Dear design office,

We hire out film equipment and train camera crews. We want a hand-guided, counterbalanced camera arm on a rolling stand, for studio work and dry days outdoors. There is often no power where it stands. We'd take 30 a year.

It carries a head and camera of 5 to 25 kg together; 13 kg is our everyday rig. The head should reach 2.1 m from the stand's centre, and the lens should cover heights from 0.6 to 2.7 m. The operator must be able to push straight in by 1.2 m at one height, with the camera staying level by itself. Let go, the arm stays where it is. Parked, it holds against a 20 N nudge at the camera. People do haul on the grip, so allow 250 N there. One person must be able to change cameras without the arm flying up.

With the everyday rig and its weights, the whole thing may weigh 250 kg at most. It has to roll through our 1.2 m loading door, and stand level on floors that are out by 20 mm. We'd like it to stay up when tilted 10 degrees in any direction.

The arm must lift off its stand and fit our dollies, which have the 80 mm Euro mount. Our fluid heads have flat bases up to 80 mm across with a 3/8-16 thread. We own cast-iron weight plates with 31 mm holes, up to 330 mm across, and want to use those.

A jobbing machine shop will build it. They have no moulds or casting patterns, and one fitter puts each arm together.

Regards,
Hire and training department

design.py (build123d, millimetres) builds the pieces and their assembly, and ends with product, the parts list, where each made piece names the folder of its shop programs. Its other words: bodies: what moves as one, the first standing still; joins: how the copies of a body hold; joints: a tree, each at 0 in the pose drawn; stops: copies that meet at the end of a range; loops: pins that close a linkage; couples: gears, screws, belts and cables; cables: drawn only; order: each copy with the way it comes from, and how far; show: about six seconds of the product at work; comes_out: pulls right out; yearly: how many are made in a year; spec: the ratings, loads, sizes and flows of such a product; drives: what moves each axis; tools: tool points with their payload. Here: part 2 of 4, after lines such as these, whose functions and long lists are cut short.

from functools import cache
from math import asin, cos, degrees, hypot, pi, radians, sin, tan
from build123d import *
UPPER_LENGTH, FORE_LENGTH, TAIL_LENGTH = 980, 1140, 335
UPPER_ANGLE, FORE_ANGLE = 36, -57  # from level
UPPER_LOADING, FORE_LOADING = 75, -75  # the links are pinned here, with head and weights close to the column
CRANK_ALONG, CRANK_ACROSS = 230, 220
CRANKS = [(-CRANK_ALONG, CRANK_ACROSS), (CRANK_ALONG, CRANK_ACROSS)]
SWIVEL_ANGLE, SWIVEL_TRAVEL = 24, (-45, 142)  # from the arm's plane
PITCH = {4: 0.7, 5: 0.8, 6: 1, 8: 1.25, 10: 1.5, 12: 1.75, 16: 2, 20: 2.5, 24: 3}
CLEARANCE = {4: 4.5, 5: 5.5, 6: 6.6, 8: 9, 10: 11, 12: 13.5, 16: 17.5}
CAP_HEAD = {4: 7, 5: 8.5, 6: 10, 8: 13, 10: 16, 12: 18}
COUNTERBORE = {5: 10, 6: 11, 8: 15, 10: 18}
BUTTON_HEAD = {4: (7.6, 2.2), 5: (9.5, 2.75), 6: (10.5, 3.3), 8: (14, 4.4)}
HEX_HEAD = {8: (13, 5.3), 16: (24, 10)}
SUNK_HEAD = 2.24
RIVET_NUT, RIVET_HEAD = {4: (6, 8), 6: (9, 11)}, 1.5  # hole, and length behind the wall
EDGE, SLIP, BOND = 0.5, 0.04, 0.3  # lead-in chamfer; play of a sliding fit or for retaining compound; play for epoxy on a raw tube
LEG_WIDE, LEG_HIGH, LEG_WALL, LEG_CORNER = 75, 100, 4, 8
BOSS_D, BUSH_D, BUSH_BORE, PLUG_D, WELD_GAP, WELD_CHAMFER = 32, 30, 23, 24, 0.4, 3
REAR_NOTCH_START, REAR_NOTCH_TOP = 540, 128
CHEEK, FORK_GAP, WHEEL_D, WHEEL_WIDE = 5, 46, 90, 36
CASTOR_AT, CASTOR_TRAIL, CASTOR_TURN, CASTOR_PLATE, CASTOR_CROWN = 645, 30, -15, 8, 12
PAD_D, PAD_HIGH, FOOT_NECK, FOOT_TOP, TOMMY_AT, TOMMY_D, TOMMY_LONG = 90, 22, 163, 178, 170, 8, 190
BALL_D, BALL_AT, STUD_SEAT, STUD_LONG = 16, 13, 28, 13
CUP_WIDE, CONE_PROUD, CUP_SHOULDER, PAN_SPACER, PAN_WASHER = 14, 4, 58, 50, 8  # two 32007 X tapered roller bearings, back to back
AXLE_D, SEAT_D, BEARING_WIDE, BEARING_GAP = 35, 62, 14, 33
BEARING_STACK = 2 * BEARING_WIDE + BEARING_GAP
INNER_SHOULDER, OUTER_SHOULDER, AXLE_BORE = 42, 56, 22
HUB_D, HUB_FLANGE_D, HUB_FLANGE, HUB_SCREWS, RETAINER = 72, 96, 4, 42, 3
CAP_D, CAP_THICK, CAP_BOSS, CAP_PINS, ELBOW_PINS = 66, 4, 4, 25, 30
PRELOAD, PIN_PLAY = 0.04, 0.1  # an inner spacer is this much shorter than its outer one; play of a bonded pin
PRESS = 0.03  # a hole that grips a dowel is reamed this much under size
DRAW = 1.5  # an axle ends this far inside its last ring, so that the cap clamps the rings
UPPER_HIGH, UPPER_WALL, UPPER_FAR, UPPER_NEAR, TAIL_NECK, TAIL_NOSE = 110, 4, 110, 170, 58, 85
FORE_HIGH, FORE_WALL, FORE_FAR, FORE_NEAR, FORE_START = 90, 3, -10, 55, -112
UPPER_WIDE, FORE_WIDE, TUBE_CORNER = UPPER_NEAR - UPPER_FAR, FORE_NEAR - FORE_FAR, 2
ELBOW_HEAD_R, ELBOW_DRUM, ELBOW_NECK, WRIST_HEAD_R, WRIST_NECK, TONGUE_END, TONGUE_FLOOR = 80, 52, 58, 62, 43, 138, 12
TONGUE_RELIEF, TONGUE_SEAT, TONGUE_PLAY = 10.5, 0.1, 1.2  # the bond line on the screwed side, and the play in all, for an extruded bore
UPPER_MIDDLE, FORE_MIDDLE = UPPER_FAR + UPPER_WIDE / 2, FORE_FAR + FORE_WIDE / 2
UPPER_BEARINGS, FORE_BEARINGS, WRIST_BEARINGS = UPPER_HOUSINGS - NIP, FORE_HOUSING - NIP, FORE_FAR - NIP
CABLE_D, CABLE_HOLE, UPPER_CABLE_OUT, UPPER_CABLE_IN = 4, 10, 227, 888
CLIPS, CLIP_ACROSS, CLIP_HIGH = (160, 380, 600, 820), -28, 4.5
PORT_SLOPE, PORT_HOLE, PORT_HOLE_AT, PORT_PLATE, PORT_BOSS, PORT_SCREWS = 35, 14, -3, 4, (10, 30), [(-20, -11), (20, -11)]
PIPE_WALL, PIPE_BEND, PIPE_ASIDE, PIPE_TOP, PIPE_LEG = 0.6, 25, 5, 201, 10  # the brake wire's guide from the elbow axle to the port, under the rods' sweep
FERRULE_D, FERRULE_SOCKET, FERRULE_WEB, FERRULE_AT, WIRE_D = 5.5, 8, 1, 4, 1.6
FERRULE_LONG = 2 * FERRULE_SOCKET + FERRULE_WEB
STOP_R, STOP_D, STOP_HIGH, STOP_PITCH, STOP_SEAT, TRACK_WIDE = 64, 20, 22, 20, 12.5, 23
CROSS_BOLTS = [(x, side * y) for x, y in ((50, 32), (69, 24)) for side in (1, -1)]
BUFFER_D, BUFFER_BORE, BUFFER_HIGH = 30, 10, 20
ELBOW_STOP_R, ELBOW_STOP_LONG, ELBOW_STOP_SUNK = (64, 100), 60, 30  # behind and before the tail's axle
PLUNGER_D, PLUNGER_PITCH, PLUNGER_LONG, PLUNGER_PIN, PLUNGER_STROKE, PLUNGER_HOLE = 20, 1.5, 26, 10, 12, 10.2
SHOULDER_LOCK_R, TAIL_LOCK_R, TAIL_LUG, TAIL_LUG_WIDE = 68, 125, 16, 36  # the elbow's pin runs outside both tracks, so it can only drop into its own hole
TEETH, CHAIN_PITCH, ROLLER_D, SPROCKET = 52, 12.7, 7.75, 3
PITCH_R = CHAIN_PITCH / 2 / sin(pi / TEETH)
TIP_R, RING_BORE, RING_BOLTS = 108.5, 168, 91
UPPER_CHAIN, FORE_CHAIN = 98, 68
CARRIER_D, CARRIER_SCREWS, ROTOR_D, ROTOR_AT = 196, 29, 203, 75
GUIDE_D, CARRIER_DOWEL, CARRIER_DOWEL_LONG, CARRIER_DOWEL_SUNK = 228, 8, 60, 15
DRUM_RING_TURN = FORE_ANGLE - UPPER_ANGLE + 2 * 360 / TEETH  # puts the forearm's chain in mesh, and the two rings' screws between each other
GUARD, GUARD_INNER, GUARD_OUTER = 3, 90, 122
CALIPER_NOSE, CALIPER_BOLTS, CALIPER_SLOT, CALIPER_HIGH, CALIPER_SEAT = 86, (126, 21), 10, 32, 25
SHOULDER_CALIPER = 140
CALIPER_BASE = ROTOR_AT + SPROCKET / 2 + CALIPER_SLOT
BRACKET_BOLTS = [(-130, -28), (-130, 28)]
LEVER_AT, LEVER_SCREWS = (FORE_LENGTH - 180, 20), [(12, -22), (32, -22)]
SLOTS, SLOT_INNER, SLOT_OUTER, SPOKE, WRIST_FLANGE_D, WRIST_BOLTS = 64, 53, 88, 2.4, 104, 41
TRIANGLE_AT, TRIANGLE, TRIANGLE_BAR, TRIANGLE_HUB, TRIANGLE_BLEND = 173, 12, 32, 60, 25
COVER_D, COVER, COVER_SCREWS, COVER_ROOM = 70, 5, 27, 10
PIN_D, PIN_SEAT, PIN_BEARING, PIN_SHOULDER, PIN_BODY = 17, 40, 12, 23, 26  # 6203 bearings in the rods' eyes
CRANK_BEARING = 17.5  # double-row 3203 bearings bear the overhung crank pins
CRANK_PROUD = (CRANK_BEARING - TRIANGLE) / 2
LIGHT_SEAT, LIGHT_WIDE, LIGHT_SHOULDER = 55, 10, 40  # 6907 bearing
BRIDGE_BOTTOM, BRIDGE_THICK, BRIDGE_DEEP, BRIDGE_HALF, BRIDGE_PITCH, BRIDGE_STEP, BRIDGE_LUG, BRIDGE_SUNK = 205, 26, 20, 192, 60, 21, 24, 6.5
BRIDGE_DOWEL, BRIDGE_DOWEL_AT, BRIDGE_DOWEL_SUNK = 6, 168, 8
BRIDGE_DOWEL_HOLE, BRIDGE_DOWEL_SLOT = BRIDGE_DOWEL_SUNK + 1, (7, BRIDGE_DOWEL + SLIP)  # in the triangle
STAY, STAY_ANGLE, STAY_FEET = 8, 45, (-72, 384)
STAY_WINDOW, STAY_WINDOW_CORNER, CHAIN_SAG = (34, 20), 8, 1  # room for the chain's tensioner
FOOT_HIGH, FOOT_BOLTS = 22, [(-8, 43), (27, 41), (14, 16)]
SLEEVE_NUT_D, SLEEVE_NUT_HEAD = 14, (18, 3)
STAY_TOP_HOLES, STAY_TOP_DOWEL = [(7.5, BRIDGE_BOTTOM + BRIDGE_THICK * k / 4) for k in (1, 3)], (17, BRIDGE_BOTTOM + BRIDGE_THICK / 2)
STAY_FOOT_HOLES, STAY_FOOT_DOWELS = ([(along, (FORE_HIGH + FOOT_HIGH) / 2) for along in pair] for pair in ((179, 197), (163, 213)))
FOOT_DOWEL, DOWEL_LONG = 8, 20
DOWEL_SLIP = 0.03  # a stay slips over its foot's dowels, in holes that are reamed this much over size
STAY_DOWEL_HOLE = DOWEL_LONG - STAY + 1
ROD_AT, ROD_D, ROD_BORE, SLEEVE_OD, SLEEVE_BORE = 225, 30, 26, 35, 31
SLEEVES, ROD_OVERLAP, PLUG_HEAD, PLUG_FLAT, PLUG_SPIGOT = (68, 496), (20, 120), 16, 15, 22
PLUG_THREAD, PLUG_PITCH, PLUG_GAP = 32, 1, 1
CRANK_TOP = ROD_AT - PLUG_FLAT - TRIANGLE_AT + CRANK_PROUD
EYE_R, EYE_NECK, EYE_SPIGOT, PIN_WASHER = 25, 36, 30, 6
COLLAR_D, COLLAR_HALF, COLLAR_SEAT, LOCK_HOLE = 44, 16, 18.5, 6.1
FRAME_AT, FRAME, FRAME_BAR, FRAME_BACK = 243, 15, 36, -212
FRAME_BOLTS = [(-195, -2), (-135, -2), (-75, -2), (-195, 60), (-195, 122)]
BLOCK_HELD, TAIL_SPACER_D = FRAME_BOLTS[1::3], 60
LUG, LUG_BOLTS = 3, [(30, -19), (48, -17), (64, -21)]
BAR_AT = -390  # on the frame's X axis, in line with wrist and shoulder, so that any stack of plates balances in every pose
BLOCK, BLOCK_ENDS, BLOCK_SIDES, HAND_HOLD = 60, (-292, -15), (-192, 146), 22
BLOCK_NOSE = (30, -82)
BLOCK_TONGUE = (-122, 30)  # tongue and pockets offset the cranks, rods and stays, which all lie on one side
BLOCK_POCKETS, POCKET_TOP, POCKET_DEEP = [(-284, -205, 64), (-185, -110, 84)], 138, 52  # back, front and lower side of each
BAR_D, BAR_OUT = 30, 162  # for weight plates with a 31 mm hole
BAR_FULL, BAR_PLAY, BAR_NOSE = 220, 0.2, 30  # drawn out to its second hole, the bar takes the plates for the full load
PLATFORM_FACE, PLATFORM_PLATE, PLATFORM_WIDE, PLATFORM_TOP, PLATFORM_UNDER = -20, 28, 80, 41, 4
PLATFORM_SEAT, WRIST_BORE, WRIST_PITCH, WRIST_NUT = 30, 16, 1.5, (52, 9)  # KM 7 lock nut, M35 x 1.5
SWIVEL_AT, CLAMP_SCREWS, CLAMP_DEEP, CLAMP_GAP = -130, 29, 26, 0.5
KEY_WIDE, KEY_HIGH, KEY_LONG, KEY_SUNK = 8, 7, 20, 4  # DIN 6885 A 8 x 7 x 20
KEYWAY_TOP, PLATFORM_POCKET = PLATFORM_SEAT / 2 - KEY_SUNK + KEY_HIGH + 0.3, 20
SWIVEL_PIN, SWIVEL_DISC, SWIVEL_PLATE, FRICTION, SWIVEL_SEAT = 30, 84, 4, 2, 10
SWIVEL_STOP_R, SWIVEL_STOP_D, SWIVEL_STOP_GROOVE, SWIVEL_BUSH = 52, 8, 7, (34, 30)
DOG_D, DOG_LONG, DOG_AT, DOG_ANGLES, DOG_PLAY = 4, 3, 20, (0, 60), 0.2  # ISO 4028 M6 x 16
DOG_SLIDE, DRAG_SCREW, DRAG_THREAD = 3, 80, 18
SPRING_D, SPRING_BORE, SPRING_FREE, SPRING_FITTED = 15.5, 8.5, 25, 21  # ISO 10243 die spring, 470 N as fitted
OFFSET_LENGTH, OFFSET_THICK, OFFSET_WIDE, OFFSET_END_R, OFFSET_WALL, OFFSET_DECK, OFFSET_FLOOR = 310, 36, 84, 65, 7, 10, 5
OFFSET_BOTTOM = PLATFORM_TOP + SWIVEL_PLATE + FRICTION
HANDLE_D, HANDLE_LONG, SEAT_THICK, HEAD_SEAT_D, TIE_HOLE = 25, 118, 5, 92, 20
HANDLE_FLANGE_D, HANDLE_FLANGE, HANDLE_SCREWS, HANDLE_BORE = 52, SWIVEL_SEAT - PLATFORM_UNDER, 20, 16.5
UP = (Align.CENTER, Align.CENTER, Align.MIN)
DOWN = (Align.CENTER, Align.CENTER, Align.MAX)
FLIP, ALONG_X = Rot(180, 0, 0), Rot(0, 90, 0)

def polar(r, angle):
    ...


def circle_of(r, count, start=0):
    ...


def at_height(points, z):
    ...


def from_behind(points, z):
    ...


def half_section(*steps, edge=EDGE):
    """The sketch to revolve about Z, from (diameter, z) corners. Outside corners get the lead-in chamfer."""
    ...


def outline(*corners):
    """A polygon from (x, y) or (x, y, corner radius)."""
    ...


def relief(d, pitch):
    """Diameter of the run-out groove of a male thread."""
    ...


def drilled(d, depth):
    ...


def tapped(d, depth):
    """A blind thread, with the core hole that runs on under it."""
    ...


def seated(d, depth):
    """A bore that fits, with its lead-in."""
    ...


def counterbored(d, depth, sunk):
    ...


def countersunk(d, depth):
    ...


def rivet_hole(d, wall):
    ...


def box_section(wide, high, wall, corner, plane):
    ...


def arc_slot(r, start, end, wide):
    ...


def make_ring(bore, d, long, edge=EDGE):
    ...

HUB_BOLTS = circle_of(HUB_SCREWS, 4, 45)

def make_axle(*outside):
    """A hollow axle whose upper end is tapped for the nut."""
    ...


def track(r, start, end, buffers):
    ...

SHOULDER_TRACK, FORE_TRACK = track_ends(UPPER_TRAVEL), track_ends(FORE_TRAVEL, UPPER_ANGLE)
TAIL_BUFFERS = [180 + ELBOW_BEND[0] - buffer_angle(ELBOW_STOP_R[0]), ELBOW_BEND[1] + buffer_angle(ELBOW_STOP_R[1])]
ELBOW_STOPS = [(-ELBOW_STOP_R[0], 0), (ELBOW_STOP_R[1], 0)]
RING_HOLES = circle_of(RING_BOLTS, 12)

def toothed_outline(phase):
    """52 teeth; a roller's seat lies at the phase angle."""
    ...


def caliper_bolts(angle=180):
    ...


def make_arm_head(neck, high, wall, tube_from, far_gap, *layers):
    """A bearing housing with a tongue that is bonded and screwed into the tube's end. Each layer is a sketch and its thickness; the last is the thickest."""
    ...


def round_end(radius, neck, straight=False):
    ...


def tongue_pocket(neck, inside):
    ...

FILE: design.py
def make_tail_head():
    """Of steel, for it takes the blows on its two pins. They limit the elbow's bend, by way of the weight frame and the rods; its lug takes the elbow's lock."""
    half, thick = UPPER_HIGH / 2, HUB_FLANGE + UPPER_WIDE
    plan = outline((-TAIL_NECK, -half), (TAIL_NOSE - 19, -half, 6), (TAIL_NOSE, -22, 6), (TAIL_NOSE, 22, 6), (TAIL_NOSE - 19, half, 6), (-TAIL_NECK, half))
    with BuildPart() as head:
        add(make_arm_head(TAIL_NECK, UPPER_HIGH, UPPER_WALL, HUB_FLANGE, TONGUE_SEAT, (plan, thick)))
        with Locations(*from_behind(caliper_bolts(), HUB_FLANGE + UPPER_WALL + TONGUE_SEAT)):
            tapped(6, 14)
        with BuildSketch(Plane.XY.offset(thick)):
            lug = TAIL_LUG_WIDE / 2
            add(outline((-lug - 12, 1 - half), (-lug - 12, -half), (-lug, -half, 10.5), (-lug, -TAIL_LOCK_R), (lug, -TAIL_LOCK_R), (lug, -half, 10.5), (lug + 12, -half), (lug + 12, 1 - half)))
            with Locations((0, -TAIL_LOCK_R)):
                Circle(lug)
                Circle(PLUNGER_D / 2, mode=Mode.SUBTRACT)
        extrude(amount=-TAIL_LUG)
        with Locations(*[(-x, y, thick) for x, y in ELBOW_STOPS]):
            drilled(STOP_D + PIN_PLAY, ELBOW_STOP_SUNK)
    return head.part


def make_fore_plug():
    high, wide = FORE_HIGH - 2 * FORE_WALL - TONGUE_PLAY, FORE_WIDE - 2 * FORE_WALL - TONGUE_PLAY
    with BuildPart() as plug:
        with BuildSketch():
            RectangleRounded(FORE_HIGH, FORE_WIDE, TUBE_CORNER)
        extrude(amount=5)
        chamfer(plug.edges().group_by(Axis.Z)[-1], 1.5)
        with BuildSketch():
            RectangleRounded(high, wide, 1)
            RectangleRounded(high - 5, wide - 5, 2, mode=Mode.SUBTRACT)
        extrude(amount=-14)
    return plug.part


PORT_AXIS = Rot(0, 90 - PORT_SLOPE, 0)


def make_cable_port():
    """Holds the guide pipe, and leads the brake cable at a slant into the upper arm."""
    d, long = PORT_BOSS
    with BuildPart() as port:
        with BuildSketch():
            with Locations(*PORT_SCREWS):
                Circle(5.5)
            with Locations((PORT_HOLE_AT, 0)):
                Circle(PORT_HOLE / 2 + 2)
            make_hull()
        extrude(amount=PORT_PLATE)
        with Locations(PORT_AXIS):
            Cylinder(d / 2, long, align=UP)
        split(bisect_by=Plane.XY)
        with Locations(PORT_AXIS * Pos(0, 0, long)):
            drilled(CABLE_D + BOND, long)
        with Locations(PORT_AXIS * Pos(0, 0, FERRULE_AT + FERRULE_LONG)):
            drilled(FERRULE_D + BOND, long)
        with Locations(*at_height(PORT_SCREWS, PORT_PLATE)):
            drilled(CLEARANCE[4], PORT_PLATE)
    return port.part


# The pipe's straights, from its end in the axle: up, across the triangle's hub, and down into the port.
PIPE_START, PIPE_SEAT = PIPE_TOP - PIPE_BEND - PIPE_LEG, FERRULE_AT + FERRULE_LONG - FERRULE_SOCKET
PIPE_FALL = (PIPE_TOP - PIPE_BEND * (1 - cos(radians(PORT_SLOPE))) - UPPER_NEAR) / sin(radians(PORT_SLOPE))
PIPE_ACROSS = UPPER_LENGTH - UPPER_CABLE_IN + PIPE_ASIDE - PIPE_BEND * (1 + sin(radians(PORT_SLOPE))) - PIPE_FALL * cos(radians(PORT_SLOPE))
PIPE_DOWN = PIPE_FALL - PIPE_SEAT


def make_guide_pipe():
    """Rigid, like a cycle brake's noodle: only the wire and its PTFE liner take this bend, and a sheath butts on each end. Y runs along the elbow axis."""
    with BuildPart() as pipe:
        with BuildLine():
            up = Line((PIPE_ASIDE, PIPE_START), (PIPE_ASIDE, PIPE_TOP - PIPE_BEND))
            over = JernArc(up @ 1, up % 1, PIPE_BEND, 90)
            across = PolarLine(over @ 1, PIPE_ACROSS, 180)
            knee = JernArc(across @ 1, across % 1, PIPE_BEND, PORT_SLOPE)
            PolarLine(knee @ 1, PIPE_DOWN, 180 + PORT_SLOPE)
        with BuildSketch(Plane(up @ 0, z_dir=up % 0)):
            Circle(CABLE_D / 2)
            Circle(CABLE_D / 2 - PIPE_WALL, mode=Mode.SUBTRACT)
        sweep()
    return pipe.part


def make_chain_guard():
    with BuildPart() as guard:
        with BuildSketch():
            Circle(GUARD_OUTER)
            with Locations((-CALIPER_BOLTS[0] + 10, 0)):
                RectangleRounded(48, 64, 6)
            with Locations((-10, 0)):
                Rectangle(2 * GUARD_OUTER, 210, align=(Align.MAX, Align.CENTER), mode=Mode.INTERSECT)
            Circle(GUARD_INNER, mode=Mode.SUBTRACT)
            with Locations(*caliper_bolts()):
                Circle(CLEARANCE[6] / 2, mode=Mode.SUBTRACT)
        extrude(amount=GUARD)
    return guard.part


def make_caliper_bracket():
    """Reaches round the chain from the upper arm to the shoulder's caliper"""
    thick = UPPER_FAR - CALIPER_BASE
    with BuildPart() as bracket:
        with BuildSketch():
            add(outline((-142, -38, 4), (-100, -38), (-62, 88), (-81, 111, 8), (-142, 52, 20)))
            Circle(TIP_R + 6, mode=Mode.SUBTRACT)
        extrude(amount=thick)
        with Locations(*at_height(caliper_bolts(SHOULDER_CALIPER), thick)):
            drilled(6, thick)
        with Locations(*[Pos(x, y) * FLIP for x, y in BRACKET_BOLTS]):
            counterbored(6, thick, 7.5)
    return bracket.part


# ================================================================ elbow
DRUM_AT = FORE_CHAIN - SPROCKET / 2
DRUM_LONG = UPPER_CHAIN - FORE_CHAIN + SPROCKET
DRUM_SPACER = DRUM_AT - FORE_BEARINGS - BEARING_STACK
DRUM_WEB, DRUM_RIM = UPPER_BEARINGS - DRUM_SPACER - DRUM_AT, RING_BORE - 5


def make_elbow_axle():
    """Stays level with the idler; both arms and the triangle turn on it."""
    top = TRIANGLE_AT + LIGHT_WIDE - DRAW - FORE_BEARINGS
    return make_axle((CAP_D, -CAP_BOSS - CAP_THICK), (CAP_D, -CAP_BOSS), (INNER_SHOULDER, -CAP_BOSS), (INNER_SHOULDER, 0), (AXLE_D, 0), (AXLE_D, top))


def make_drum_spacer():
    return make_ring(AXLE_D + 0.2, INNER_SHOULDER, DRUM_SPACER)


def make_idler_drum():
    """Carries a sprocket ring on each side; the flange keeps the two chains apart. It stays level, so its track limits the forearm's slope."""
    pilot, middle, face = RING_BORE - 0.4, DRUM_LONG / 2, DRUM_LONG - SPROCKET
    with BuildPart() as drum:
        revolve(half_section((AXLE_D, 0), (pilot, 0), (pilot, SPROCKET), (CARRIER_D, SPROCKET), (CARRIER_D, middle - 1.5), (GUIDE_D, middle - 1.5), (GUIDE_D, middle + 1.5), (CARRIER_D, middle + 1.5),
                             (CARRIER_D, face), (pilot, face), (pilot, DRUM_LONG), (DRUM_RIM, DRUM_LONG), (DRUM_RIM, DRUM_WEB), (AXLE_D, DRUM_WEB)), Axis.Z)
        extrude(track(STOP_R, *FORE_TRACK, FORE_TRACK), DRUM_WEB, mode=Mode.SUBTRACT)
        with Locations(*at_height(RING_HOLES, face)):
            tapped(5, 10)
        with Locations(*[Pos(x, y, SPROCKET) * FLIP for x, y in circle_of(RING_BOLTS, 12, DRUM_RING_TURN)]):
            tapped(5, 10)
    return drum.part


BRIDGE_SCREWS = [((k + 0.5) * BRIDGE_PITCH, BRIDGE_BOTTOM + BRIDGE_THICK / 2) for k in range(-3, 3)]
BRIDGE_DOWELS = [(side * BRIDGE_DOWEL_AT, BRIDGE_BOTTOM + BRIDGE_THICK / 2) for side in (1, -1)]
TRIANGLE_HOLES = [polar(TRIANGLE_HUB - 5, angle) for angle in range(180, 361, 36)]  # tapped for accessories


def spokes(wide):
    with BuildSketch() as bars:
        for pin in CRANKS:
            SlotCenterPoint((pin[0] / 2, pin[1] / 2), pin, wide)
    return bars.sketch


def make_triangle():
    """The forearm's two cranks. One of the bridge's dowels sits in a reamed hole; the other sits in a slot that points to it, and only sets the angle."""
    slope = CRANK_ACROSS / CRANK_ALONG
    crotch = TRIANGLE_BAR / 2 * hypot(1, slope)
    corner = (BRIDGE_BOTTOM - crotch) / slope
    with BuildPart() as triangle:
        with BuildSketch() as plan:
            Circle(TRIANGLE_HUB)
            add(spokes(TRIANGLE_BAR))
            add(outline((0, 0), (CRANK_ALONG, CRANK_ACROSS), (CRANK_ALONG, BRIDGE_BOTTOM + BRIDGE_THICK), (-CRANK_ALONG, BRIDGE_BOTTOM + BRIDGE_THICK), (-CRANK_ALONG, CRANK_ACROSS)))
            with Locations(*CRANKS):
                Circle(COVER_D / 2)
            flanks = plan.vertices().filter_by(lambda v: abs(slope * abs(v.X) - v.Y - crotch) < 0.01)
            fillet(flanks, TRIANGLE_BLEND)
            add(outline((0, crotch, 45), (corner, BRIDGE_BOTTOM, 7), (-corner, BRIDGE_BOTTOM, 7)), mode=Mode.SUBTRACT)
        extrude(amount=TRIANGLE)
        with Locations(Pos(*BRIDGE_DOWELS[0]) * FLIP):
            drilled(BRIDGE_DOWEL, BRIDGE_DOWEL_HOLE)
        with BuildSketch():
            with Locations(BRIDGE_DOWELS[1]):
                SlotOverall(*BRIDGE_DOWEL_SLOT)
        extrude(amount=BRIDGE_DOWEL_HOLE, mode=Mode.SUBTRACT)
        with Locations(FLIP):
            seated(LIGHT_SEAT + SLIP, LIGHT_WIDE)
            drilled(LIGHT_SEAT - 4, TRIANGLE)
        with Locations(*from_behind(CRANKS, 0)):
            seated(PIN_SEAT + SLIP, TRIANGLE)
            with PolarLocations(COVER_SCREWS, 6):
                drilled(4, TRIANGLE)
        with Locations(*at_height(TRIANGLE_HOLES, TRIANGLE)):
            drilled(4, TRIANGLE)
        with Locations(*at_height(BRIDGE_SCREWS, TRIANGLE)):
            drilled(5, TRIANGLE)
    return triangle.part


def make_pin_cover():
    with BuildPart() as cover:
        lip, recess = PIN_SEAT - 6, PIN_SEAT + 0.3
        revolve(half_section((recess, 0), (COVER_D, 0), (COVER_D, COVER), (lip, COVER), (lip, CRANK_PROUD + 0.25), (recess, CRANK_PROUD + 0.25)), Axis.Z)
        with Locations(*at_height(circle_of(COVER_SCREWS, 3), COVER)):
            countersunk(4, COVER)
    return cover.part


STAY_TOP = TRIANGLE_AT - BRIDGE_STEP


def stay_place(foot):
    """A stay stands on the forearm, square to its top and skew in plan; its face against the foot and the bridge lies at z = 0."""
    return Pos(foot - STAY_TOP * tan(radians(STAY_ANGLE)), 0, STAY_TOP) * Rot(0, STAY_ANGLE, 0)


BRIDGE_PLACE = Pos(0, BRIDGE_BOTTOM, TRIANGLE_AT) * Rot(-90, 0, 0)
BRIDGE_ENDS = [BRIDGE_PLACE.inverse() * stay_place(foot) for foot in STAY_FEET]


def make_bridge():
    """Joins the triangle's top bar to the two stays, over the upper arm."""
    def corner(end, along, out=0):
        return tuple((BRIDGE_ENDS[end] * Pos(along, 0, out)).position)[:2]

    with BuildPart() as bridge:
        back, ahead, thin = corner(0, BRIDGE_LUG), corner(1, 0), BRIDGE_STEP - COVER_ROOM
        extrude(outline((-BRIDGE_HALF, 0), (-BRIDGE_HALF, COVER_ROOM, 4.5), (corner(0, 0)[0] + thin, COVER_ROOM), corner(0, 0), back, (back[0] + back[1] - BRIDGE_DEEP, BRIDGE_DEEP, 10),
                        (BRIDGE_HALF - 17, BRIDGE_DEEP, 10), (BRIDGE_HALF + 3, BRIDGE_DEEP + 12, 3), (ahead[0] - 9, BRIDGE_STEP - 1, 4.5), (ahead[0] - 1, BRIDGE_STEP - 1, 4.5), corner(1, BRIDGE_LUG),
                        (*corner(1, BRIDGE_LUG, 22), 3), (ahead[0] + 26, COVER_ROOM, 3), (BRIDGE_HALF, COVER_ROOM, 4.5), (BRIDGE_HALF, 0)), BRIDGE_THICK)
        with Locations(*[(k * BRIDGE_PITCH, BRIDGE_DEEP / 2, BRIDGE_THICK) for k in range(-3, 4)]):
            tapped(5, 10)  # for accessories
        with Locations(*[Plane((x, BRIDGE_DEEP, BRIDGE_THICK / 2), z_dir=(0, 1, 0)) for x, _ in BRIDGE_SCREWS]):
            counterbored(5, BRIDGE_DEEP, BRIDGE_SUNK)
        with Locations(*[Plane((x, BRIDGE_DEEP, BRIDGE_THICK / 2), z_dir=(0, 1, 0)) for x, _ in BRIDGE_DOWELS]):
            drilled(BRIDGE_DOWEL - PRESS, BRIDGE_DEEP)
        with Locations(*[end * Pos(*hole) * FLIP for end in BRIDGE_ENDS for hole in STAY_TOP_HOLES]):
            tapped(5, 11)
        with Locations(*[end * Pos(*STAY_TOP_DOWEL) * FLIP for end in BRIDGE_ENDS]):
            drilled(BRIDGE_DOWEL - PRESS, STAY_DOWEL_HOLE)
    return bridge.part


def make_rear_stay():
    """A cantilever from its foot. Two dowels there take its moment and one at the top its force; the screws only hold the laps shut."""
    top, bottom = BRIDGE_BOTTOM + BRIDGE_THICK, FORE_HIGH / 2 + 0.5
    with BuildPart() as stay:
        with BuildSketch():
            add(outline((0, 180, 5), (0, top, 2), (BRIDGE_LUG, top, 2), (BRIDGE_LUG, 206, 10), (232, 56, 2), (232, bottom, 2), (142, bottom, 5)))
            with Locations(*STAY_TOP_HOLES):
                Circle(CLEARANCE[5] / 2, mode=Mode.SUBTRACT)
            with Locations(*STAY_FOOT_HOLES):
                Circle(CLEARANCE[8] / 2, mode=Mode.SUBTRACT)
        extrude(amount=-STAY)
        with Locations(*STAY_FOOT_DOWELS):
            drilled(FOOT_DOWEL + DOWEL_SLIP, STAY)
        with Locations(STAY_TOP_DOWEL):
            drilled(BRIDGE_DOWEL, STAY)
    return stay.part


def make_front_stay():
    """The forearm's chain runs through its window: rod, tensioner and links all pass, with most room below, for the sag."""
    with BuildPart() as stay:
        add(make_rear_stay())
        with BuildSketch():
            with Locations(((STAY_TOP - FORE_CHAIN) / sin(radians(STAY_ANGLE)) - STAY / 2, PITCH_R - CHAIN_SAG)):
                RectangleRounded(*STAY_WINDOW, STAY_WINDOW_CORNER)
        extrude(amount=-STAY, mode=Mode.SUBTRACT)
    return stay.part


FOOT_PLACE = Pos(0, FORE_HIGH / 2) * Rot(-90, 0, 0)


def make_stay_foot():
    lap = FOOT_PLACE.inverse() * stay_place(0)
    with BuildPart() as foot:
        extrude(outline((-42, -42, 2), (-31, -53, 3), (36, -53, 3), (45, -28, 6), (4, 4, 2)), FOOT_HIGH)
        with Locations(*[(x, -z, FOOT_HIGH) for x, z in FOOT_BOLTS]):
            counterbored(6, FOOT_HIGH, 7)
        with Locations(*[lap * spot for spot in from_behind(STAY_FOOT_HOLES, 0)]):
            tapped(8, 14)
        with Locations(*[lap * spot for spot in from_behind(STAY_FOOT_DOWELS, 0)]):
            drilled(FOOT_DOWEL - PRESS, STAY_DOWEL_HOLE)
    return foot.part

def make_sleeve_nut():
    """Goes in from the forearm's underside, and ties a stay's foot to both walls"""
    (head, thick), top = SLEEVE_NUT_HEAD, FORE_HIGH - FORE_WALL
    with BuildPart() as nut:
        revolve(half_section((0, -thick), (head, -thick), (head, 0), (SLEEVE_NUT_D, 0), (SLEEVE_NUT_D, top), (0, top)), Axis.Z)
        with Locations((0, 0, top)):
            tapped(6, 16)
    return nut.part


# ================================================================ forearm
def make_fore_tube():
    """The far face lies at z = 0, the elbow axis at x = 0."""
    with BuildPart() as tube:
        section = Plane((FORE_START, 0, FORE_WIDE / 2), x_dir=(0, 1, 0), z_dir=(1, 0, 0))
        extrude(box_section(FORE_HIGH, FORE_WIDE, FORE_WALL, TUBE_CORNER, section), FORE_LENGTH - WRIST_NECK - FORE_START)
        with Locations(FLIP):
            drilled(HUB_D, FORE_WIDE)
            with Locations(*HUB_BOLTS):
                rivet_hole(4, FORE_WALL)
        with Locations(*[Pos(*LEVER_AT) * spot for spot in from_behind(LEVER_SCREWS, 0)], *[Pos(*spot, FORE_WIDE) for spot in CROSS_BOLTS]):
            rivet_hole(6, FORE_WALL)
        with Locations(*[(FORE_LENGTH + x, y, FORE_WIDE) for x, y in caliper_bolts()]):
            drilled(CLEARANCE[6], FORE_WALL)
        with Locations(*[Plane((foot + x, FORE_HIGH / 2, z - FORE_FAR), z_dir=(0, 1, 0)) for foot in STAY_FEET for x, z in FOOT_BOLTS]):
            drilled(CLEARANCE[6], FORE_WALL)
        with Locations(*[Plane((foot + x, -FORE_HIGH / 2, z - FORE_FAR), z_dir=(0, -1, 0)) for foot in STAY_FEET for x, z in FOOT_BOLTS]):
            drilled(SLEEVE_NUT_D + 0.25, FORE_WALL)
    return tube.part


def make_wrist_head():
    floor = FORE_WIDE - FORE_WALL - TONGUE_FLOOR
    with BuildPart() as head:
        add(make_arm_head(WRIST_NECK, FORE_HIGH, FORE_WALL, 0, TONGUE_PLAY - TONGUE_SEAT, (round_end(WRIST_HEAD_R, WRIST_NECK), FORE_WIDE)))
        extrude(tongue_pocket(WRIST_NECK, FORE_HIGH - 2 * FORE_WALL), floor, mode=Mode.SUBTRACT)
        with Locations(*at_height(caliper_bolts(), FORE_WIDE)):
            drilled(6, FORE_WIDE)
    return head.part


# ================================================================ tie rods: X runs from the tail's pin to the elbow's
ROD_LONG = UPPER_LENGTH + TAIL_LENGTH
ROD_END = [ROD_LONG - sleeve + overlap for sleeve, overlap in zip(SLEEVES, ROD_OVERLAP)]
SLEEVE_LONG, SLEEVE_THREAD = [sleeve - PLUG_HEAD - PLUG_GAP for sleeve in SLEEVES], PLUG_SPIGOT + 2


def make_rod_tube(which):
    with BuildPart() as rod:
        add(make_ring(ROD_BORE, ROD_D, ROD_END[which] - EYE_NECK, edge=0))
        with Locations((0, 0, ROD_LONG - SLEEVES[which] - COLLAR_HALF / 2 - EYE_NECK)):
            for across in ((0, 90, 0), (90, 0, 0)):
                Cylinder(LOCK_HOLE / 2, ROD_D, rotation=across, mode=Mode.SUBTRACT)
    return rod.part


def make_rod_sleeve(which):
    """Turned on the plug's thread, it sets the rod's length in quarter turns of 0.25 mm."""
    with BuildPart() as sleeve:
        add(make_ring(SLEEVE_BORE, SLEEVE_OD, SLEEVE_LONG[which], edge=0))
        with Locations((0, 0, SLEEVE_LONG[which])):
            drilled(PLUG_THREAD, SLEEVE_THREAD)
    return sleeve.part


def make_long_rod():
    return make_rod_tube(0)


def make_short_rod():
    return make_rod_tube(1)


def make_short_sleeve():
    return make_rod_sleeve(0)


def make_long_sleeve():
    return make_rod_sleeve(1)


def make_rod_plug():
    """Closes the sleeve; the crank pin seats on its flat."""
    groove, root, end = relief(PLUG_THREAD, PLUG_PITCH), -PLUG_HEAD - 4, -PLUG_HEAD - PLUG_SPIGOT
    with BuildPart() as plug:
        revolve(half_section((0, end), (PLUG_THREAD, end), (PLUG_THREAD, root), (groove, root), (groove, -PLUG_HEAD), (SLEEVE_OD, -PLUG_HEAD), (SLEEVE_OD, PLUG_HEAD), (0, PLUG_HEAD)), Axis.Z)
        with Locations(Plane((SLEEVE_OD / 2, 0, 0), z_dir=(1, 0, 0))):
            drilled(PIN_BODY + 1, SLEEVE_OD / 2 - PLUG_FLAT)
        with Locations(Plane((PLUG_FLAT, 0, 0), z_dir=(1, 0, 0))):
            tapped(12, 20)
    return plug.part


def make_crank_pin():
    top, groove = CRANK_TOP, relief(12, 1.75)
    with BuildPart() as pin:
        revolve(half_section((0, DRAW), (PIN_D, DRAW), (PIN_D, CRANK_BEARING), (PIN_SHOULDER, CRANK_BEARING), (PIN_SHOULDER, CRANK_BEARING + 2), (PIN_BODY, CRANK_BEARING + 2), (PIN_BODY, top),
                             (groove, top), (groove, top + 4), (12, top + 4), (12, top + 17), (10, top + 18), (0, top + 18), edge=0.3), Axis.Z)
        with Locations(Pos(0, 0, DRAW) * FLIP):
            tapped(8, 17)
        with Locations((0, 0, top - 8)):
            Cylinder(2.5, 30, rotation=(90, 0, 0), mode=Mode.SUBTRACT)  # for a tommy bar
    return pin.part


def make_pin_washer():
    with BuildPart() as washer:
        revolve(half_section((0, 0), (PIN_SHOULDER, 0), (PIN_SHOULDER, PIN_WASHER), (0, PIN_WASHER)), Axis.Z)
        with Locations((0, 0, PIN_WASHER)):
            countersunk(8, PIN_WASHER)
    return washer.part


def make_pin_spacer():
    return make_ring(PIN_D + 0.2, PIN_SHOULDER, FRAME_AT - ROD_AT - PIN_BEARING / 2)


def make_rod_collar():
    """Bonded on the sleeve's end. The thumb screw passes through it and the rod, and locks the rod's length."""
    rod, sleeve = ROD_D + BOND / 2, SLEEVE_OD + BOND
    with BuildPart() as collar:
        revolve(half_section((rod, -COLLAR_HALF), (COLLAR_D, -COLLAR_HALF), (COLLAR_D, COLLAR_HALF), (sleeve, COLLAR_HALF), (sleeve, 0), (rod, 0)), Axis.Z)
        with Locations(Plane((COLLAR_D / 2, 0, -COLLAR_HALF / 2), z_dir=(1, 0, 0))):
            drilled(6, COLLAR_D)
            drilled(LOCK_HOLE, COLLAR_D / 2)
            drilled(COUNTERBORE[6], COLLAR_D / 2 - COLLAR_SEAT)
    return collar.part


def make_rod_eye():
    with BuildPart() as eye:
        with BuildSketch() as plan:
            Circle(EYE_R)
            Rectangle(EYE_NECK, ROD_D, align=(Align.MIN, Align.CENTER))
            fillet(plan.vertices().filter_by(lambda v: 0 < v.X < EYE_NECK - 1 and abs(v.Y) > 1), 8.5)
        extrude(amount=ROD_D / 2, both=True)
        with BuildSketch(Plane.YZ.offset(EYE_NECK)):
            Circle((ROD_BORE - BOND) / 2)
        extrude(amount=EYE_SPIGOT)
        with Locations(Pos(0, 0, -ROD_D / 2) * FLIP):
            seated(PIN_SEAT + SLIP, (ROD_D + PIN_BEARING) / 2)
            drilled(PIN_SEAT - 6, ROD_D)
    return eye.part


# ================================================================ counterweight
def make_eye_pin():
    end = ROD_AT - PIN_BEARING / 2 + DRAW - FRAME_AT - FRAME - LUG
    with BuildPart() as pin:
        revolve(half_section((0, end), (PIN_D, end), (PIN_D, 0), (34, 0), (34, 6), (0, 6)), Axis.Z)
        with Locations(Pos(0, 0, end) * FLIP):
            tapped(8, 17)
    return pin.part


def lug_bolts(pin):
    return [(pin[0] - x * (1 if pin[0] > 0 else -1), pin[1] + y) for x, y in LUG_BOLTS]


def make_weight_frame():
    """The tail's two cranks, and the seat of the weight block."""
    half, top = FRAME_BAR / 2, CRANK_ACROSS - 5
    with BuildPart() as frame:
        with BuildSketch() as plan:
            add(outline((FRAME_BACK, -half - 2, 4), (0, -half - 2), (25, 0), (CRANK_ALONG, top - 20), (CRANK_ALONG, top), (FRAME_BACK, top)))
            Circle(CAP_D / 2 + 2)
            with Locations(*CRANKS):
                Circle(21)
            add(outline((-177, 16, 7), (-30, 16, 7), (-177, 152, 7)), mode=Mode.SUBTRACT)
            add(outline((0, 24, 35), (160, top - FRAME_BAR - 2, 7), (-160, top - FRAME_BAR - 2, 7)), mode=Mode.SUBTRACT)
        extrude(amount=FRAME)
        with Locations((0, 0, FRAME)):
            seated(AXLE_D, FRAME)
            with Locations(*CRANKS):
                drilled(PIN_D, FRAME)
            with Locations(*lug_bolts(CRANKS[0]), *lug_bolts(CRANKS[1])):
                drilled(5, FRAME)
            with Locations(*FRAME_BOLTS):
                counterbored(8, FRAME, 8.5)
    return frame.part


def make_pin_lug():
    with BuildPart() as lug:
        with BuildSketch():
            add(outline((0, -19), (30, -30, 10), (74, -30, 8), (74, -7, 8), (18, -7)))
            Circle(21)
            Circle(PIN_D / 2 + 0.15, mode=Mode.SUBTRACT)
            with Locations(*LUG_BOLTS):
                Circle(CLEARANCE[5] / 2, mode=Mode.SUBTRACT)
        extrude(amount=LUG)
    return lug.part


BAR_SCREW = Plane((BAR_AT - BAR_NOSE, 0, -BLOCK / 2), z_dir=(-1, 0, 0)).location


def make_weight_block():
    """The tail head's stop pins run in its far face; its nose covers the inner one."""
    (back, front), (low, high), (nose, chin), (under, over) = BLOCK_ENDS, BLOCK_SIDES, BLOCK_NOSE, BLOCK_TONGUE
    tip, far = BAR_AT - BAR_NOSE, Pos(0, 0, -BLOCK)
    with BuildPart() as block:
        with BuildSketch():
            add(outline((front, low, 22), (front, chin, 8), (nose, chin, 14), (nose, -nose, 6), (0, 0), (front, 0), (front, high, 22), (back, high, 22),
                        (back, over, 15), (tip, over, 20), (tip, under, 60), (back, under, 15), (back, low, 22)))
            Circle(TAIL_SPACER_D / 2 + 2, mode=Mode.SUBTRACT)
        extrude(amount=-BLOCK)
        with BuildSketch():
            with Locations((-157, low + 34)):
                SlotOverall(160, 24)
            with Locations((front, 0)):
                Rectangle(BLOCK, high - low, align=(Align.MIN, Align.CENTER))
        extrude(amount=-HAND_HOLD, mode=Mode.SUBTRACT)
        with Locations(*FRAME_BOLTS):
            tapped(8, 16)
        with Locations(*BLOCK_HELD):
            drilled(8 - PITCH[8], BLOCK)
        with Locations((BAR_AT, 0)):
            drilled(BAR_D + BAR_PLAY, BLOCK)
        with Locations(BAR_SCREW):
            drilled(CLEARANCE[10], BAR_NOSE)
        for x0, x1, y in BLOCK_POCKETS:
            extrude(far * outline((x0, y, 15), (x1, y, 15), (x1, POCKET_TOP, 15), (x0, POCKET_TOP, 15)), POCKET_DEEP, mode=Mode.SUBTRACT)
        opened, folded = TAIL_BUFFERS
        extrude(far * track(ELBOW_STOP_R[0], opened, 310, [opened]), BUFFER_HIGH, mode=Mode.SUBTRACT)
        extrude(far * track(ELBOW_STOP_R[1], 85, folded, [folded]), BUFFER_HIGH, mode=Mode.SUBTRACT)
        with Locations(far * Pos(*polar(TAIL_LOCK_R, 90 + UPPER_LOADING - FORE_LOADING)) * FLIP):
            drilled(PLUNGER_HOLE, PLUNGER_STROKE)
    return block.part


def make_weight_bar():
    """Passes through the block at its full diameter; one screw holds it in either of two places. z = 0 is the block's face."""
    back = BAR_OUT - BAR_FULL - BLOCK
    with BuildPart() as bar:
        revolve(half_section((0, back), (BAR_D, back), (BAR_D, BAR_OUT), (0, BAR_OUT), edge=1), Axis.Z)
        with Locations(*[Plane((-BAR_D / 2, 0, z), z_dir=(-1, 0, 0)) for z in (-BLOCK / 2, back + BLOCK / 2)]):
            tapped(10, 18)
    return bar.part


WEIGHT_COLLAR = (44, 16)


def make_weight_collar():
    d, long = WEIGHT_COLLAR
    with BuildPart() as collar:
        add(make_ring(BAR_D + 0.2, d, long, edge=1))
        with Locations(Plane((d / 2, 0, long / 2), z_dir=(1, 0, 0))):
            drilled(6, d / 2)
    return collar.part


def make_tail_axle():
    top = FRAME_AT + FRAME - UPPER_BEARINGS - DRAW
    return make_axle((CAP_D, -CAP_THICK - 1), (CAP_D, 0), (AXLE_D, 0), (AXLE_D, top))


def make_tail_spacer():
    long = FRAME_AT - UPPER_BEARINGS - BEARING_STACK
    with BuildPart() as spacer:
        revolve(half_section((AXLE_D + 0.2, 0), (INNER_SHOULDER, 0), (INNER_SHOULDER, CAP_BOSS), (TAIL_SPACER_D, CAP_BOSS), (TAIL_SPACER_D, long), (AXLE_D + 0.2, long)), Axis.Z)
    return spacer.part


# ================================================================ wrist
KEY_AT = PLATFORM_FACE - PLATFORM_PLATE / 2
WRIST_HOLES = circle_of(WRIST_BOLTS, 8)


def make_wrist_shaft():
    """A lock nut draws the bearings' inner rings against its shoulder."""
    end, shoulder, flange = PLATFORM_FACE - PLATFORM_PLATE, WRIST_BEARINGS + BEARING_STACK, DRUM_AT - 8
    with BuildPart() as shaft:
        revolve(half_section((WRIST_BORE, end), (PLATFORM_SEAT, end), (PLATFORM_SEAT, PLATFORM_FACE), (AXLE_D, PLATFORM_FACE), (AXLE_D, shoulder), (INNER_SHOULDER, shoulder), (INNER_SHOULDER, flange),
                             (WRIST_FLANGE_D, flange), (WRIST_FLANGE_D, DRUM_AT), (CAP_D, DRUM_AT), (CAP_D, DRUM_AT + 5), (AXLE_BORE, DRUM_AT + 5), (AXLE_BORE, FORE_MIDDLE), (WRIST_BORE, FORE_MIDDLE)), Axis.Z)
        with Locations(*at_height(WRIST_HOLES, DRUM_AT)):
            drilled(5, 8)
        with BuildSketch(Plane((0, PLATFORM_SEAT / 2, KEY_AT), x_dir=(0, 0, 1), z_dir=(0, 1, 0))):
            SlotOverall(KEY_LONG, KEY_WIDE)
        extrude(amount=-KEY_SUNK, mode=Mode.SUBTRACT)
    return shaft.part


def make_wrist_sprocket():
    """Sprocket and brake disc in one."""
    def edge_of_slot(r, side):
        return polar(r, side * (180 / SLOTS - degrees(asin(SPOKE / 2 / r))))

    with BuildPart() as sprocket:
        with BuildSketch():
            add(toothed_outline(90 + FORE_ANGLE))
            Circle(CAP_D / 2 + 0.15, mode=Mode.SUBTRACT)
            with Locations(*WRIST_HOLES):
                Circle(CLEARANCE[5] / 2, mode=Mode.SUBTRACT)
            with PolarLocations(0, SLOTS):
                add(outline(edge_of_slot(SLOT_INNER, -1), edge_of_slot(SLOT_OUTER, -1), edge_of_slot(SLOT_OUTER, 1), edge_of_slot(SLOT_INNER, 1)), mode=Mode.SUBTRACT)
        extrude(amount=SPROCKET)
    return sprocket.part


CLAMP_BOLTS = [(side * CLAMP_SCREWS, -KEY_AT) for side in (1, -1)]
HANDLE_BOLTS = circle_of(HANDLE_SCREWS, 4, sum(DOG_ANGLES) / 2)


def make_platform():
    """Z is up, the wrist axis is Y. Its saddle and the clamp cap grip the wrist shaft."""
    half, saddle = PLATFORM_WIDE / 2, -PLATFORM_FACE + PLATFORM_PLATE
    with BuildPart() as platform:
        with BuildSketch(Plane.XY.offset(CLAMP_GAP)):
            add(outline((-half, -PLATFORM_FACE, 3), (half, -PLATFORM_FACE, 3), (half, -SWIVEL_AT), (-half, -SWIVEL_AT)))
            with Locations((0, -SWIVEL_AT)):
                Circle(half)
        extrude(amount=PLATFORM_TOP - CLAMP_GAP)
        with Locations((0, saddle, PLATFORM_UNDER)):
            Box(PLATFORM_WIDE, -SWIVEL_AT, PLATFORM_UNDER, align=(Align.CENTER, Align.MIN, Align.MAX), mode=Mode.SUBTRACT)
        with Locations(Plane.XZ):
            drilled(PLATFORM_SEAT, saddle + 1)
        with BuildSketch(Plane.XY.offset(PLATFORM_UNDER)):
            with Locations((0, 78)):
                RectangleRounded(PLATFORM_WIDE - 14, 42, 9)
        extrude(amount=PLATFORM_POCKET, mode=Mode.SUBTRACT)
        with BuildSketch():
            with Locations((0, -KEY_AT)):
                SlotOverall(KEY_LONG + 0.2, KEY_WIDE, rotation=90)
        extrude(amount=KEYWAY_TOP, mode=Mode.SUBTRACT)
        with Locations(*[Pos(x, y, CLAMP_GAP) * FLIP for x, y in CLAMP_BOLTS]):
            tapped(8, 20)
        with Locations((0, -SWIVEL_AT, PLATFORM_TOP)):
            seated(SWIVEL_PIN, PLATFORM_TOP)
            with Locations((0, -SWIVEL_STOP_R)):
                drilled(SWIVEL_STOP_D + PIN_PLAY, 12)
        with Locations((0, -SWIVEL_AT)):  # the handle's seat
            with Locations(Pos(0, 0, PLATFORM_UNDER) * FLIP):
                seated(HANDLE_FLANGE_D, HANDLE_FLANGE)
            with Locations(*from_behind(HANDLE_BOLTS, SWIVEL_SEAT)):
                tapped(5, 12)
        with Locations(*[place * Pos(0, 0, half) for place in SET_SCREWS]):
            drilled(6, half)
            drilled(CLEARANCE[6], 12)
        with Locations(Pos(half, 70, DOG_AT) * ALONG_X):
            drilled(5, 8)  # tapped for accessories
    return platform.part


SET_SCREWS = [Pos(0, -SWIVEL_AT, DOG_AT) * Rot(0, 0, angle) * ALONG_X for angle in DOG_ANGLES]


def make_clamp_cap():
    with BuildPart() as cap:
        with Locations((0, -KEY_AT, -CLAMP_GAP)):
            Box(PLATFORM_WIDE, PLATFORM_PLATE, CLAMP_DEEP - CLAMP_GAP, align=DOWN)
        fillet(cap.edges().filter_by(Axis.Y).group_by(Axis.Z)[0], 3)
        with Locations(Plane.XZ):
            drilled(PLATFORM_SEAT, PLATFORM_WIDE)
        with Locations(*CLAMP_BOLTS):
            drilled(CLEARANCE[8], CLAMP_DEEP)
    return cap.part


def make_swivel_plate():
    return make_ring(SWIVEL_PIN + 0.2, SWIVEL_DISC + 2, SWIVEL_PLATE)


def make_friction_washer():
    return make_ring(SWIVEL_PIN + 0.6, SWIVEL_DISC - 4, FRICTION, edge=0)


SWIVEL_RECESS = 4
SWIVEL_HEAD = OFFSET_BOTTOM + OFFSET_THICK - SWIVEL_RECESS + FRICTION
SWIVEL_END, SWIVEL_KEYWAY = SWIVEL_SEAT + 2 - SWIVEL_HEAD, SWIVEL_PIN / 2 - DOG_LONG
DRAG_HEAD = SWIVEL_HEAD + SWIVEL_END + DRAG_THREAD - DRAG_SCREW


def make_swivel_pin():
    """The drag screw draws it down on the friction washers, over a spring. The dogs of two set screws run in its
    closed keyways, so that it slides but can neither turn nor come out; z = 0 is the underside of its head."""
    d, end = SWIVEL_PIN - SLIP, SWIVEL_END
    with BuildPart() as pin:
        revolve(half_section((0, end), (d, end), (d, 0), (SWIVEL_DISC, 0), (SWIVEL_DISC, 5), (0, 5)), Axis.Z)
        with Locations(Pos(0, 0, end) * FLIP):
            tapped(8, DRAG_THREAD + 4)
        with BuildSketch(*[Plane((*polar(SWIVEL_KEYWAY, angle), DOG_AT - SWIVEL_HEAD), x_dir=(0, 0, 1), z_dir=(*polar(1, angle), 0)) for angle in DOG_ANGLES]):
            SlotCenterToCenter(DOG_SLIDE, DOG_D + DOG_PLAY)
        extrude(amount=DOG_LONG, mode=Mode.SUBTRACT)
    return pin.part


def make_handle():
    """Screwed to the platform by its flange, whose top is z = 0. The drag screw and its spring lie inside it, and a key sets them from below."""
    flange, end = HANDLE_FLANGE_D - 0.3, -HANDLE_FLANGE - HANDLE_LONG
    with BuildPart() as handle:
        revolve(half_section((0, end), (HANDLE_D, end), (HANDLE_D, -HANDLE_FLANGE), (flange, -HANDLE_FLANGE), (flange, 0), (0, 0)), Axis.Z)
        drilled(CLEARANCE[8], -end)
        with Locations(Pos(0, 0, end) * FLIP):
            drilled(HANDLE_BORE, DRAG_HEAD + SPRING_FITTED - SWIVEL_SEAT - end)
        with Locations(*HANDLE_BOLTS):
            drilled(CLEARANCE[5], HANDLE_FLANGE)
    return handle.part


def make_offset_arm():
    nose, heel, deck = OFFSET_LENGTH + 27, -56, OFFSET_THICK - OFFSET_DECK
    with BuildPart() as arm:
        with BuildSketch() as plan:
            with Locations((0, 0), (OFFSET_LENGTH, 0)):
                Circle(OFFSET_END_R)
            Rectangle(OFFSET_LENGTH, OFFSET_WIDE, align=(Align.MIN, Align.CENTER))
            fillet(plan.vertices().filter_by(lambda v: abs(abs(v.Y) - OFFSET_WIDE / 2) < 0.01), 40)
            with Locations((heel - 6, 0)):
                Rectangle(nose - heel + 6, 3 * OFFSET_END_R, align=(Align.MIN, Align.CENTER), mode=Mode.INTERSECT)
        extrude(amount=OFFSET_THICK)
        with BuildSketch(Plane.XY.offset(OFFSET_THICK)):
            with Locations((OFFSET_LENGTH / 2 + 4, 0)):
                RectangleRounded(OFFSET_LENGTH - 128, OFFSET_WIDE - 2 * OFFSET_WALL, 12)
        extrude(amount=OFFSET_FLOOR - OFFSET_THICK, mode=Mode.SUBTRACT)
        # room for the tie-down, open at the end
        extrude(outline((OFFSET_LENGTH - 42, -50, 40), (nose + 10, -50), (nose + 10, 50), (OFFSET_LENGTH - 42, 50, 40)), deck, mode=Mode.SUBTRACT)
        with Locations((0, 0, OFFSET_THICK)):
            drilled(SWIVEL_BUSH[0], OFFSET_THICK)
            drilled(SWIVEL_DISC + 2, SWIVEL_RECESS)
            with Locations((OFFSET_LENGTH, 0)):
                drilled(TIE_HOLE, OFFSET_DECK)
        play = degrees(0.25 / SWIVEL_STOP_R)
        extrude(arc_slot(SWIVEL_STOP_R, 270 - SWIVEL_TRAVEL[1] + play, 270 - SWIVEL_TRAVEL[0] - play, SWIVEL_STOP_D + 0.5), SWIVEL_STOP_GROOVE, mode=Mode.SUBTRACT)
    return arm.part


def make_head_seat():
    """The flat seat of the fluid head, for a 3/8-16 tie-down."""
    with BuildPart() as seat:
        pilot = TIE_HOLE - SLIP
        revolve(half_section((10, -8), (pilot, -8), (pilot, 0), (HEAD_SEAT_D, 0), (HEAD_SEAT_D, SEAT_THICK), (10, SEAT_THICK)), Axis.Z)
    return seat.part


# ================================================================ bought parts
BEARINGS = {6007: (AXLE_D, 43.6, SEAT_D, BEARING_WIDE), 6907: (AXLE_D, 42, LIGHT_SEAT, LIGHT_WIDE), 6203: (PIN_D, 24.4, PIN_SEAT, PIN_BEARING), 3203: (PIN_D, 24.4, PIN_SEAT, CRANK_BEARING)}


def shank(d, long):
    revolve(half_section((0, 0), (d, 0), (d, 0.5 - long), (d - 1, -long), (0, -long), edge=0), Axis.Z)


@cache
def make_screw(standard, d, long):
    key = {4: 3, 5: 4, 6: 5, 8: 6, 10: 8, 12: 10}.get(d)
    if standard == "ISO4762":
        head, top = [(CAP_HEAD[d], 0), (CAP_HEAD[d], 0.9 * d), (0.9 * CAP_HEAD[d], d)], d
    elif standard == "ISO7380":
        wide, top = BUTTON_HEAD[d]
        head, key = [(wide, 0), (wide, 0.15 * top), (0.9 * wide, 0.4 * top), (0.7 * d + 0.5, top)], d / 2
    elif standard == "ISO10642":
        head, top, key = [(d, (1 - SUNK_HEAD) * d / 2), (SUNK_HEAD * d, 0)], 0, 0.6 * d
    else:
        head, top, key = [(d, 0)], 0, d / 2
    with BuildSketch() as socket:
        RegularPolygon(key / 2, 6, major_radius=False)
    with BuildPart() as screw:
        under = [] if head[0][0] == d else [(d, 0)]
        revolve(half_section((0, -long), (d - 1, -long), (d, 0.5 - long), *under, *head, (0, top), edge=0), Axis.Z)
        extrude(Pos(0, 0, top) * socket.sketch, -0.4 * d, mode=Mode.SUBTRACT)
    return screw.part


def make_hexagon(across, high):
    with BuildPart() as hexagon:
        with BuildSketch():
            RegularPolygon(across / 2, 6, major_radius=False)
        extrude(amount=high)
        revolve(half_section((0, 0), (1.2 * across, 0), (1.2 * across, high - 0.06 * across), (across - 0.2, high), (0, high), edge=0), Axis.Z, mode=Mode.INTERSECT)
    return hexagon.part


def make_nut(d, across, high):
    with BuildPart() as nut:
        add(make_hexagon(across, high))
        with Locations((0, 0, high)):
            drilled(d, high)
    return nut.part


def make_hex_bolt(d, long):
    with BuildPart() as bolt:
        add(make_hexagon(*HEX_HEAD[d]))
        shank(d, long)
    return bolt.part


def make_lock_nut():
    with BuildPart() as nut:
        add(make_hexagon(13, 6.8))
        Cylinder(6, 9.2, align=UP)
        Cylinder(4, 9.2, align=UP, mode=Mode.SUBTRACT)
    return nut.part


def make_bearing_ring(size, outer):
    bore, race, d, wide = BEARINGS[size]
    return make_ring(race + SLIP, d, wide, 0.3) if outer else make_ring(bore, race, wide, 0.3)


def make_taper_ring(outer):
    """Cup or cone of a 32007 X; z = 0 is the back of the cup."""
    small, large, wide = 46, 53, CUP_WIDE + CONE_PROUD
    cup = [(small + SLIP, 0), (SEAT_D, 0), (SEAT_D, CUP_WIDE), (large + SLIP, CUP_WIDE)]
    cone = [(AXLE_D, 0), (small, 0), (large, CUP_WIDE), (large, wide), (AXLE_D, wide)]
    with BuildPart() as ring:
        revolve(half_section(*(cup if outer else cone), edge=0.3), Axis.Z)
    return ring.part


def make_wrist_nut():
    d, long = WRIST_NUT
    with BuildPart() as nut:
        revolve(half_section((AXLE_D, 0), (INNER_SHOULDER + 1, 0), (d, 2.5), (d, long), (AXLE_D, long)), Axis.Z)
        with PolarLocations(d / 2, 4):
            Box(4, 5, long, align=UP, mode=Mode.SUBTRACT)
    return nut.part


def make_rivet_nut(d, wall):
    """As set in a tube's wall, whose outer face lies at z = 0."""
    hole, long = RIVET_NUT[d]
    with BuildPart() as nut:
        revolve(half_section((CLEARANCE[d], 0), (hole + 2 * RIVET_HEAD, 0), (hole, -RIVET_HEAD), (hole, -wall), (hole + 2.5, -wall), (hole + 2.5, -wall - 2), (hole, -wall - 2),
                             (hole, -wall - long), (d, -wall - long), (d, -wall - 2), (CLEARANCE[d], -wall - 2), edge=0), Axis.Z)
    return nut.part


def make_dog_screw():
    with BuildPart() as screw:
        add(make_screw("ISO4026", 6, 16 - DOG_LONG))
        with Locations((0, 0, DOG_LONG - 16)):
            Cylinder(DOG_D / 2, DOG_LONG, align=DOWN)
    return screw.part


PLUNGER_HEX = (22, 8)


def make_plunger_body():
    """z = 0 is the seat of its hexagon."""
    with BuildPart() as body:
        with Locations(FLIP):
            add(make_hexagon(*PLUNGER_HEX))
        Cylinder(PLUNGER_D / 2, PLUNGER_LONG, align=UP)
        with Locations((0, 0, PLUNGER_LONG)):
            drilled(PLUNGER_PIN + 0.1, 2 * PLUNGER_STROKE)
            drilled(6.1, PLUNGER_LONG + PLUNGER_HEX[1])
    return body.part


def make_plunger_pin():
    """Pulled back into its rest position; a quarter turn lets it spring into the hole."""
    back, knob = PLUNGER_LONG - 2 * PLUNGER_STROKE, -PLUNGER_HEX[1] - PLUNGER_STROKE
    with BuildPart() as pin:
        revolve(half_section((0, knob - 22), (25, knob - 22), (31, knob - 19), (31, knob - 14), (20, knob - 9), (20, knob), (6, knob), (6, back), (PLUNGER_PIN, back),
                             (PLUNGER_PIN, PLUNGER_LONG - 1), (PLUNGER_PIN - 2, PLUNGER_LONG), (0, PLUNGER_LONG), edge=0), Axis.Z)
    return pin.part


def make_foot_pad():
    with BuildPart() as pad:
        revolve(half_section((0, 0), (PAD_D - 4, 0), (PAD_D, 2), (PAD_D, 11), (PAD_D - 6, 14), (40, 17), (28, PAD_HIGH), (BALL_D, PAD_HIGH), (BALL_D - 4, BALL_AT + 4), (0, BALL_AT + 4), edge=0), Axis.Z)
        with Locations((0, 0, BALL_AT)):
            Sphere(BALL_D / 2 + 0.03, mode=Mode.SUBTRACT)
    return pad.part


def make_foot_ball():
    """The pad is closed over its ball, so the spindle turns while the pad lies still"""
    with BuildPart() as stud:
        with Locations((0, 0, BALL_AT)):
            Sphere(BALL_D / 2)
            Cylinder(4.5, STUD_SEAT - BALL_AT, align=UP)
        with Locations(Pos(0, 0, STUD_SEAT) * FLIP):
            add(make_hexagon(14, 4))
            Cylinder(5, STUD_LONG, align=DOWN)
    return stud.part


def make_cable_clip():
    with BuildPart() as clip:
        Box(20, 20, 1.5, align=UP)
        Box(10, CABLE_D + 4, CLIP_HIGH + CABLE_D / 2, align=UP)
        with Locations((0, 0, CLIP_HIGH)):
            Cylinder(CABLE_D / 2 + 0.5, 10, rotation=(0, 90, 0), mode=Mode.SUBTRACT)
    return clip.part

def make_ferrule():
    """Joins the guide pipe, which is bonded in at the top, to a sheath; z = 0 is the pipe's end."""
    top, bore, bottom = FERRULE_SOCKET, CABLE_D + 0.2, FERRULE_SOCKET - FERRULE_LONG
    with BuildPart() as ferrule:
        revolve(half_section((bore, bottom), (FERRULE_D, bottom), (FERRULE_D, top), (bore, top), (bore, 0), (WIRE_D + 1, 0), (WIRE_D + 1, -FERRULE_WEB), (bore, -FERRULE_WEB), edge=0), Axis.Z)
    return ferrule.part


def make_key():
    with BuildPart() as key:
        with BuildSketch():
            SlotOverall(KEY_LONG, KEY_WIDE)
        extrude(amount=KEY_HIGH)
    return key.part


def make_dowel(d, long):
    with BuildPart() as dowel:
        revolve(half_section((0, 0), (d, 0), (d, long), (0, long), edge=d / 10), Axis.Z)
    return dowel.part


def make_leg_plug():
    with BuildPart() as plug:
        neck, barb, bore = PLUG_D - 0.2, PLUG_D + 0.8, PLUG_D - 2.6
        revolve(half_section((0, 0), (bore, 0), (bore, -LEG_WALL - 4), (PLUG_D - 1, -LEG_WALL - 4), (barb, -LEG_WALL - 0.1), (neck, -LEG_WALL - 0.1), (neck, 0), (30, 0), (28, 1.5), (0, 2.5), edge=0), Axis.Z)
    return plug.part


def make_wheel():
    half, bore = WHEEL_WIDE / 2, 15.1
    with BuildPart() as wheel:
        revolve(half_section((bore, -half - 2), (26, -half - 2), (30, 5 - half), (56, 5 - half), (62, -half), (WHEEL_D, -half), (WHEEL_D, half), (62, half), (56, half - 5), (30, half - 5), (26, half + 2), (bore, half + 2), edge=0), Axis.Z)
        fillet(wheel.edges().filter_by(GeomType.CIRCLE).group_by(SortBy.RADIUS)[-1], 11)
    return wheel.part


def make_wheel_bush():
    half = FORK_GAP / 2
    with BuildPart() as bush:
        revolve(half_section((8.2, -half), (20, -half), (20, 2.9 - half), (15, 2.9 - half), (15, half - 2.9), (20, half - 2.9), (20, half), (8.2, half), edge=0), Axis.Z)
    return bush.part


def make_castor_crown():
    with BuildPart() as crown:
        revolve(half_section((12, 0), (60, 0), (60, -5), (50, -CASTOR_CROWN), (12, -CASTOR_CROWN), edge=0), Axis.Z)
    return crown.part


def make_castor_fork():
    """The origin lies on the swivel axis, at the height of the axle."""
    top = REAR_NOTCH_TOP - CASTOR_PLATE - CASTOR_CROWN - WHEEL_D / 2 - 0.1
    with BuildPart() as fork:
        extrude(Plane.XZ * outline((-22, top), (-22, top - 14), (CASTOR_TRAIL - 4, -11, 8), (CASTOR_TRAIL + 14, -11, 8), (CASTOR_TRAIL + 8, top)), FORK_GAP / 2, both=True)
        with Locations((0, 0, top - 10)):
            Box(200, WHEEL_WIDE + 4.2, 100, align=DOWN, mode=Mode.SUBTRACT)
        with Locations((0, 0, top)):
            Cylinder(29, 8, align=DOWN)
        with Locations((CASTOR_TRAIL, 0, 0)):
            Cylinder(7.5, FORK_GAP + 10, rotation=(90, 0, 0))
        # brake pedal
        extrude(Plane.XZ * outline((CASTOR_TRAIL, top - 2), (CASTOR_TRAIL + 42, top - 2), (CASTOR_TRAIL + 69, 8), (CASTOR_TRAIL + 48, 2), (CASTOR_TRAIL + 38, top - 20), (CASTOR_TRAIL + 8, top - 9)), 14, both=True)
        with Locations((CASTOR_TRAIL + 50, 0, top - 10)):
            Cylinder(9, 34, rotation=(90, 0, 0))
            Cylinder(4, 40, rotation=(90, 0, 0))
    return fork.part
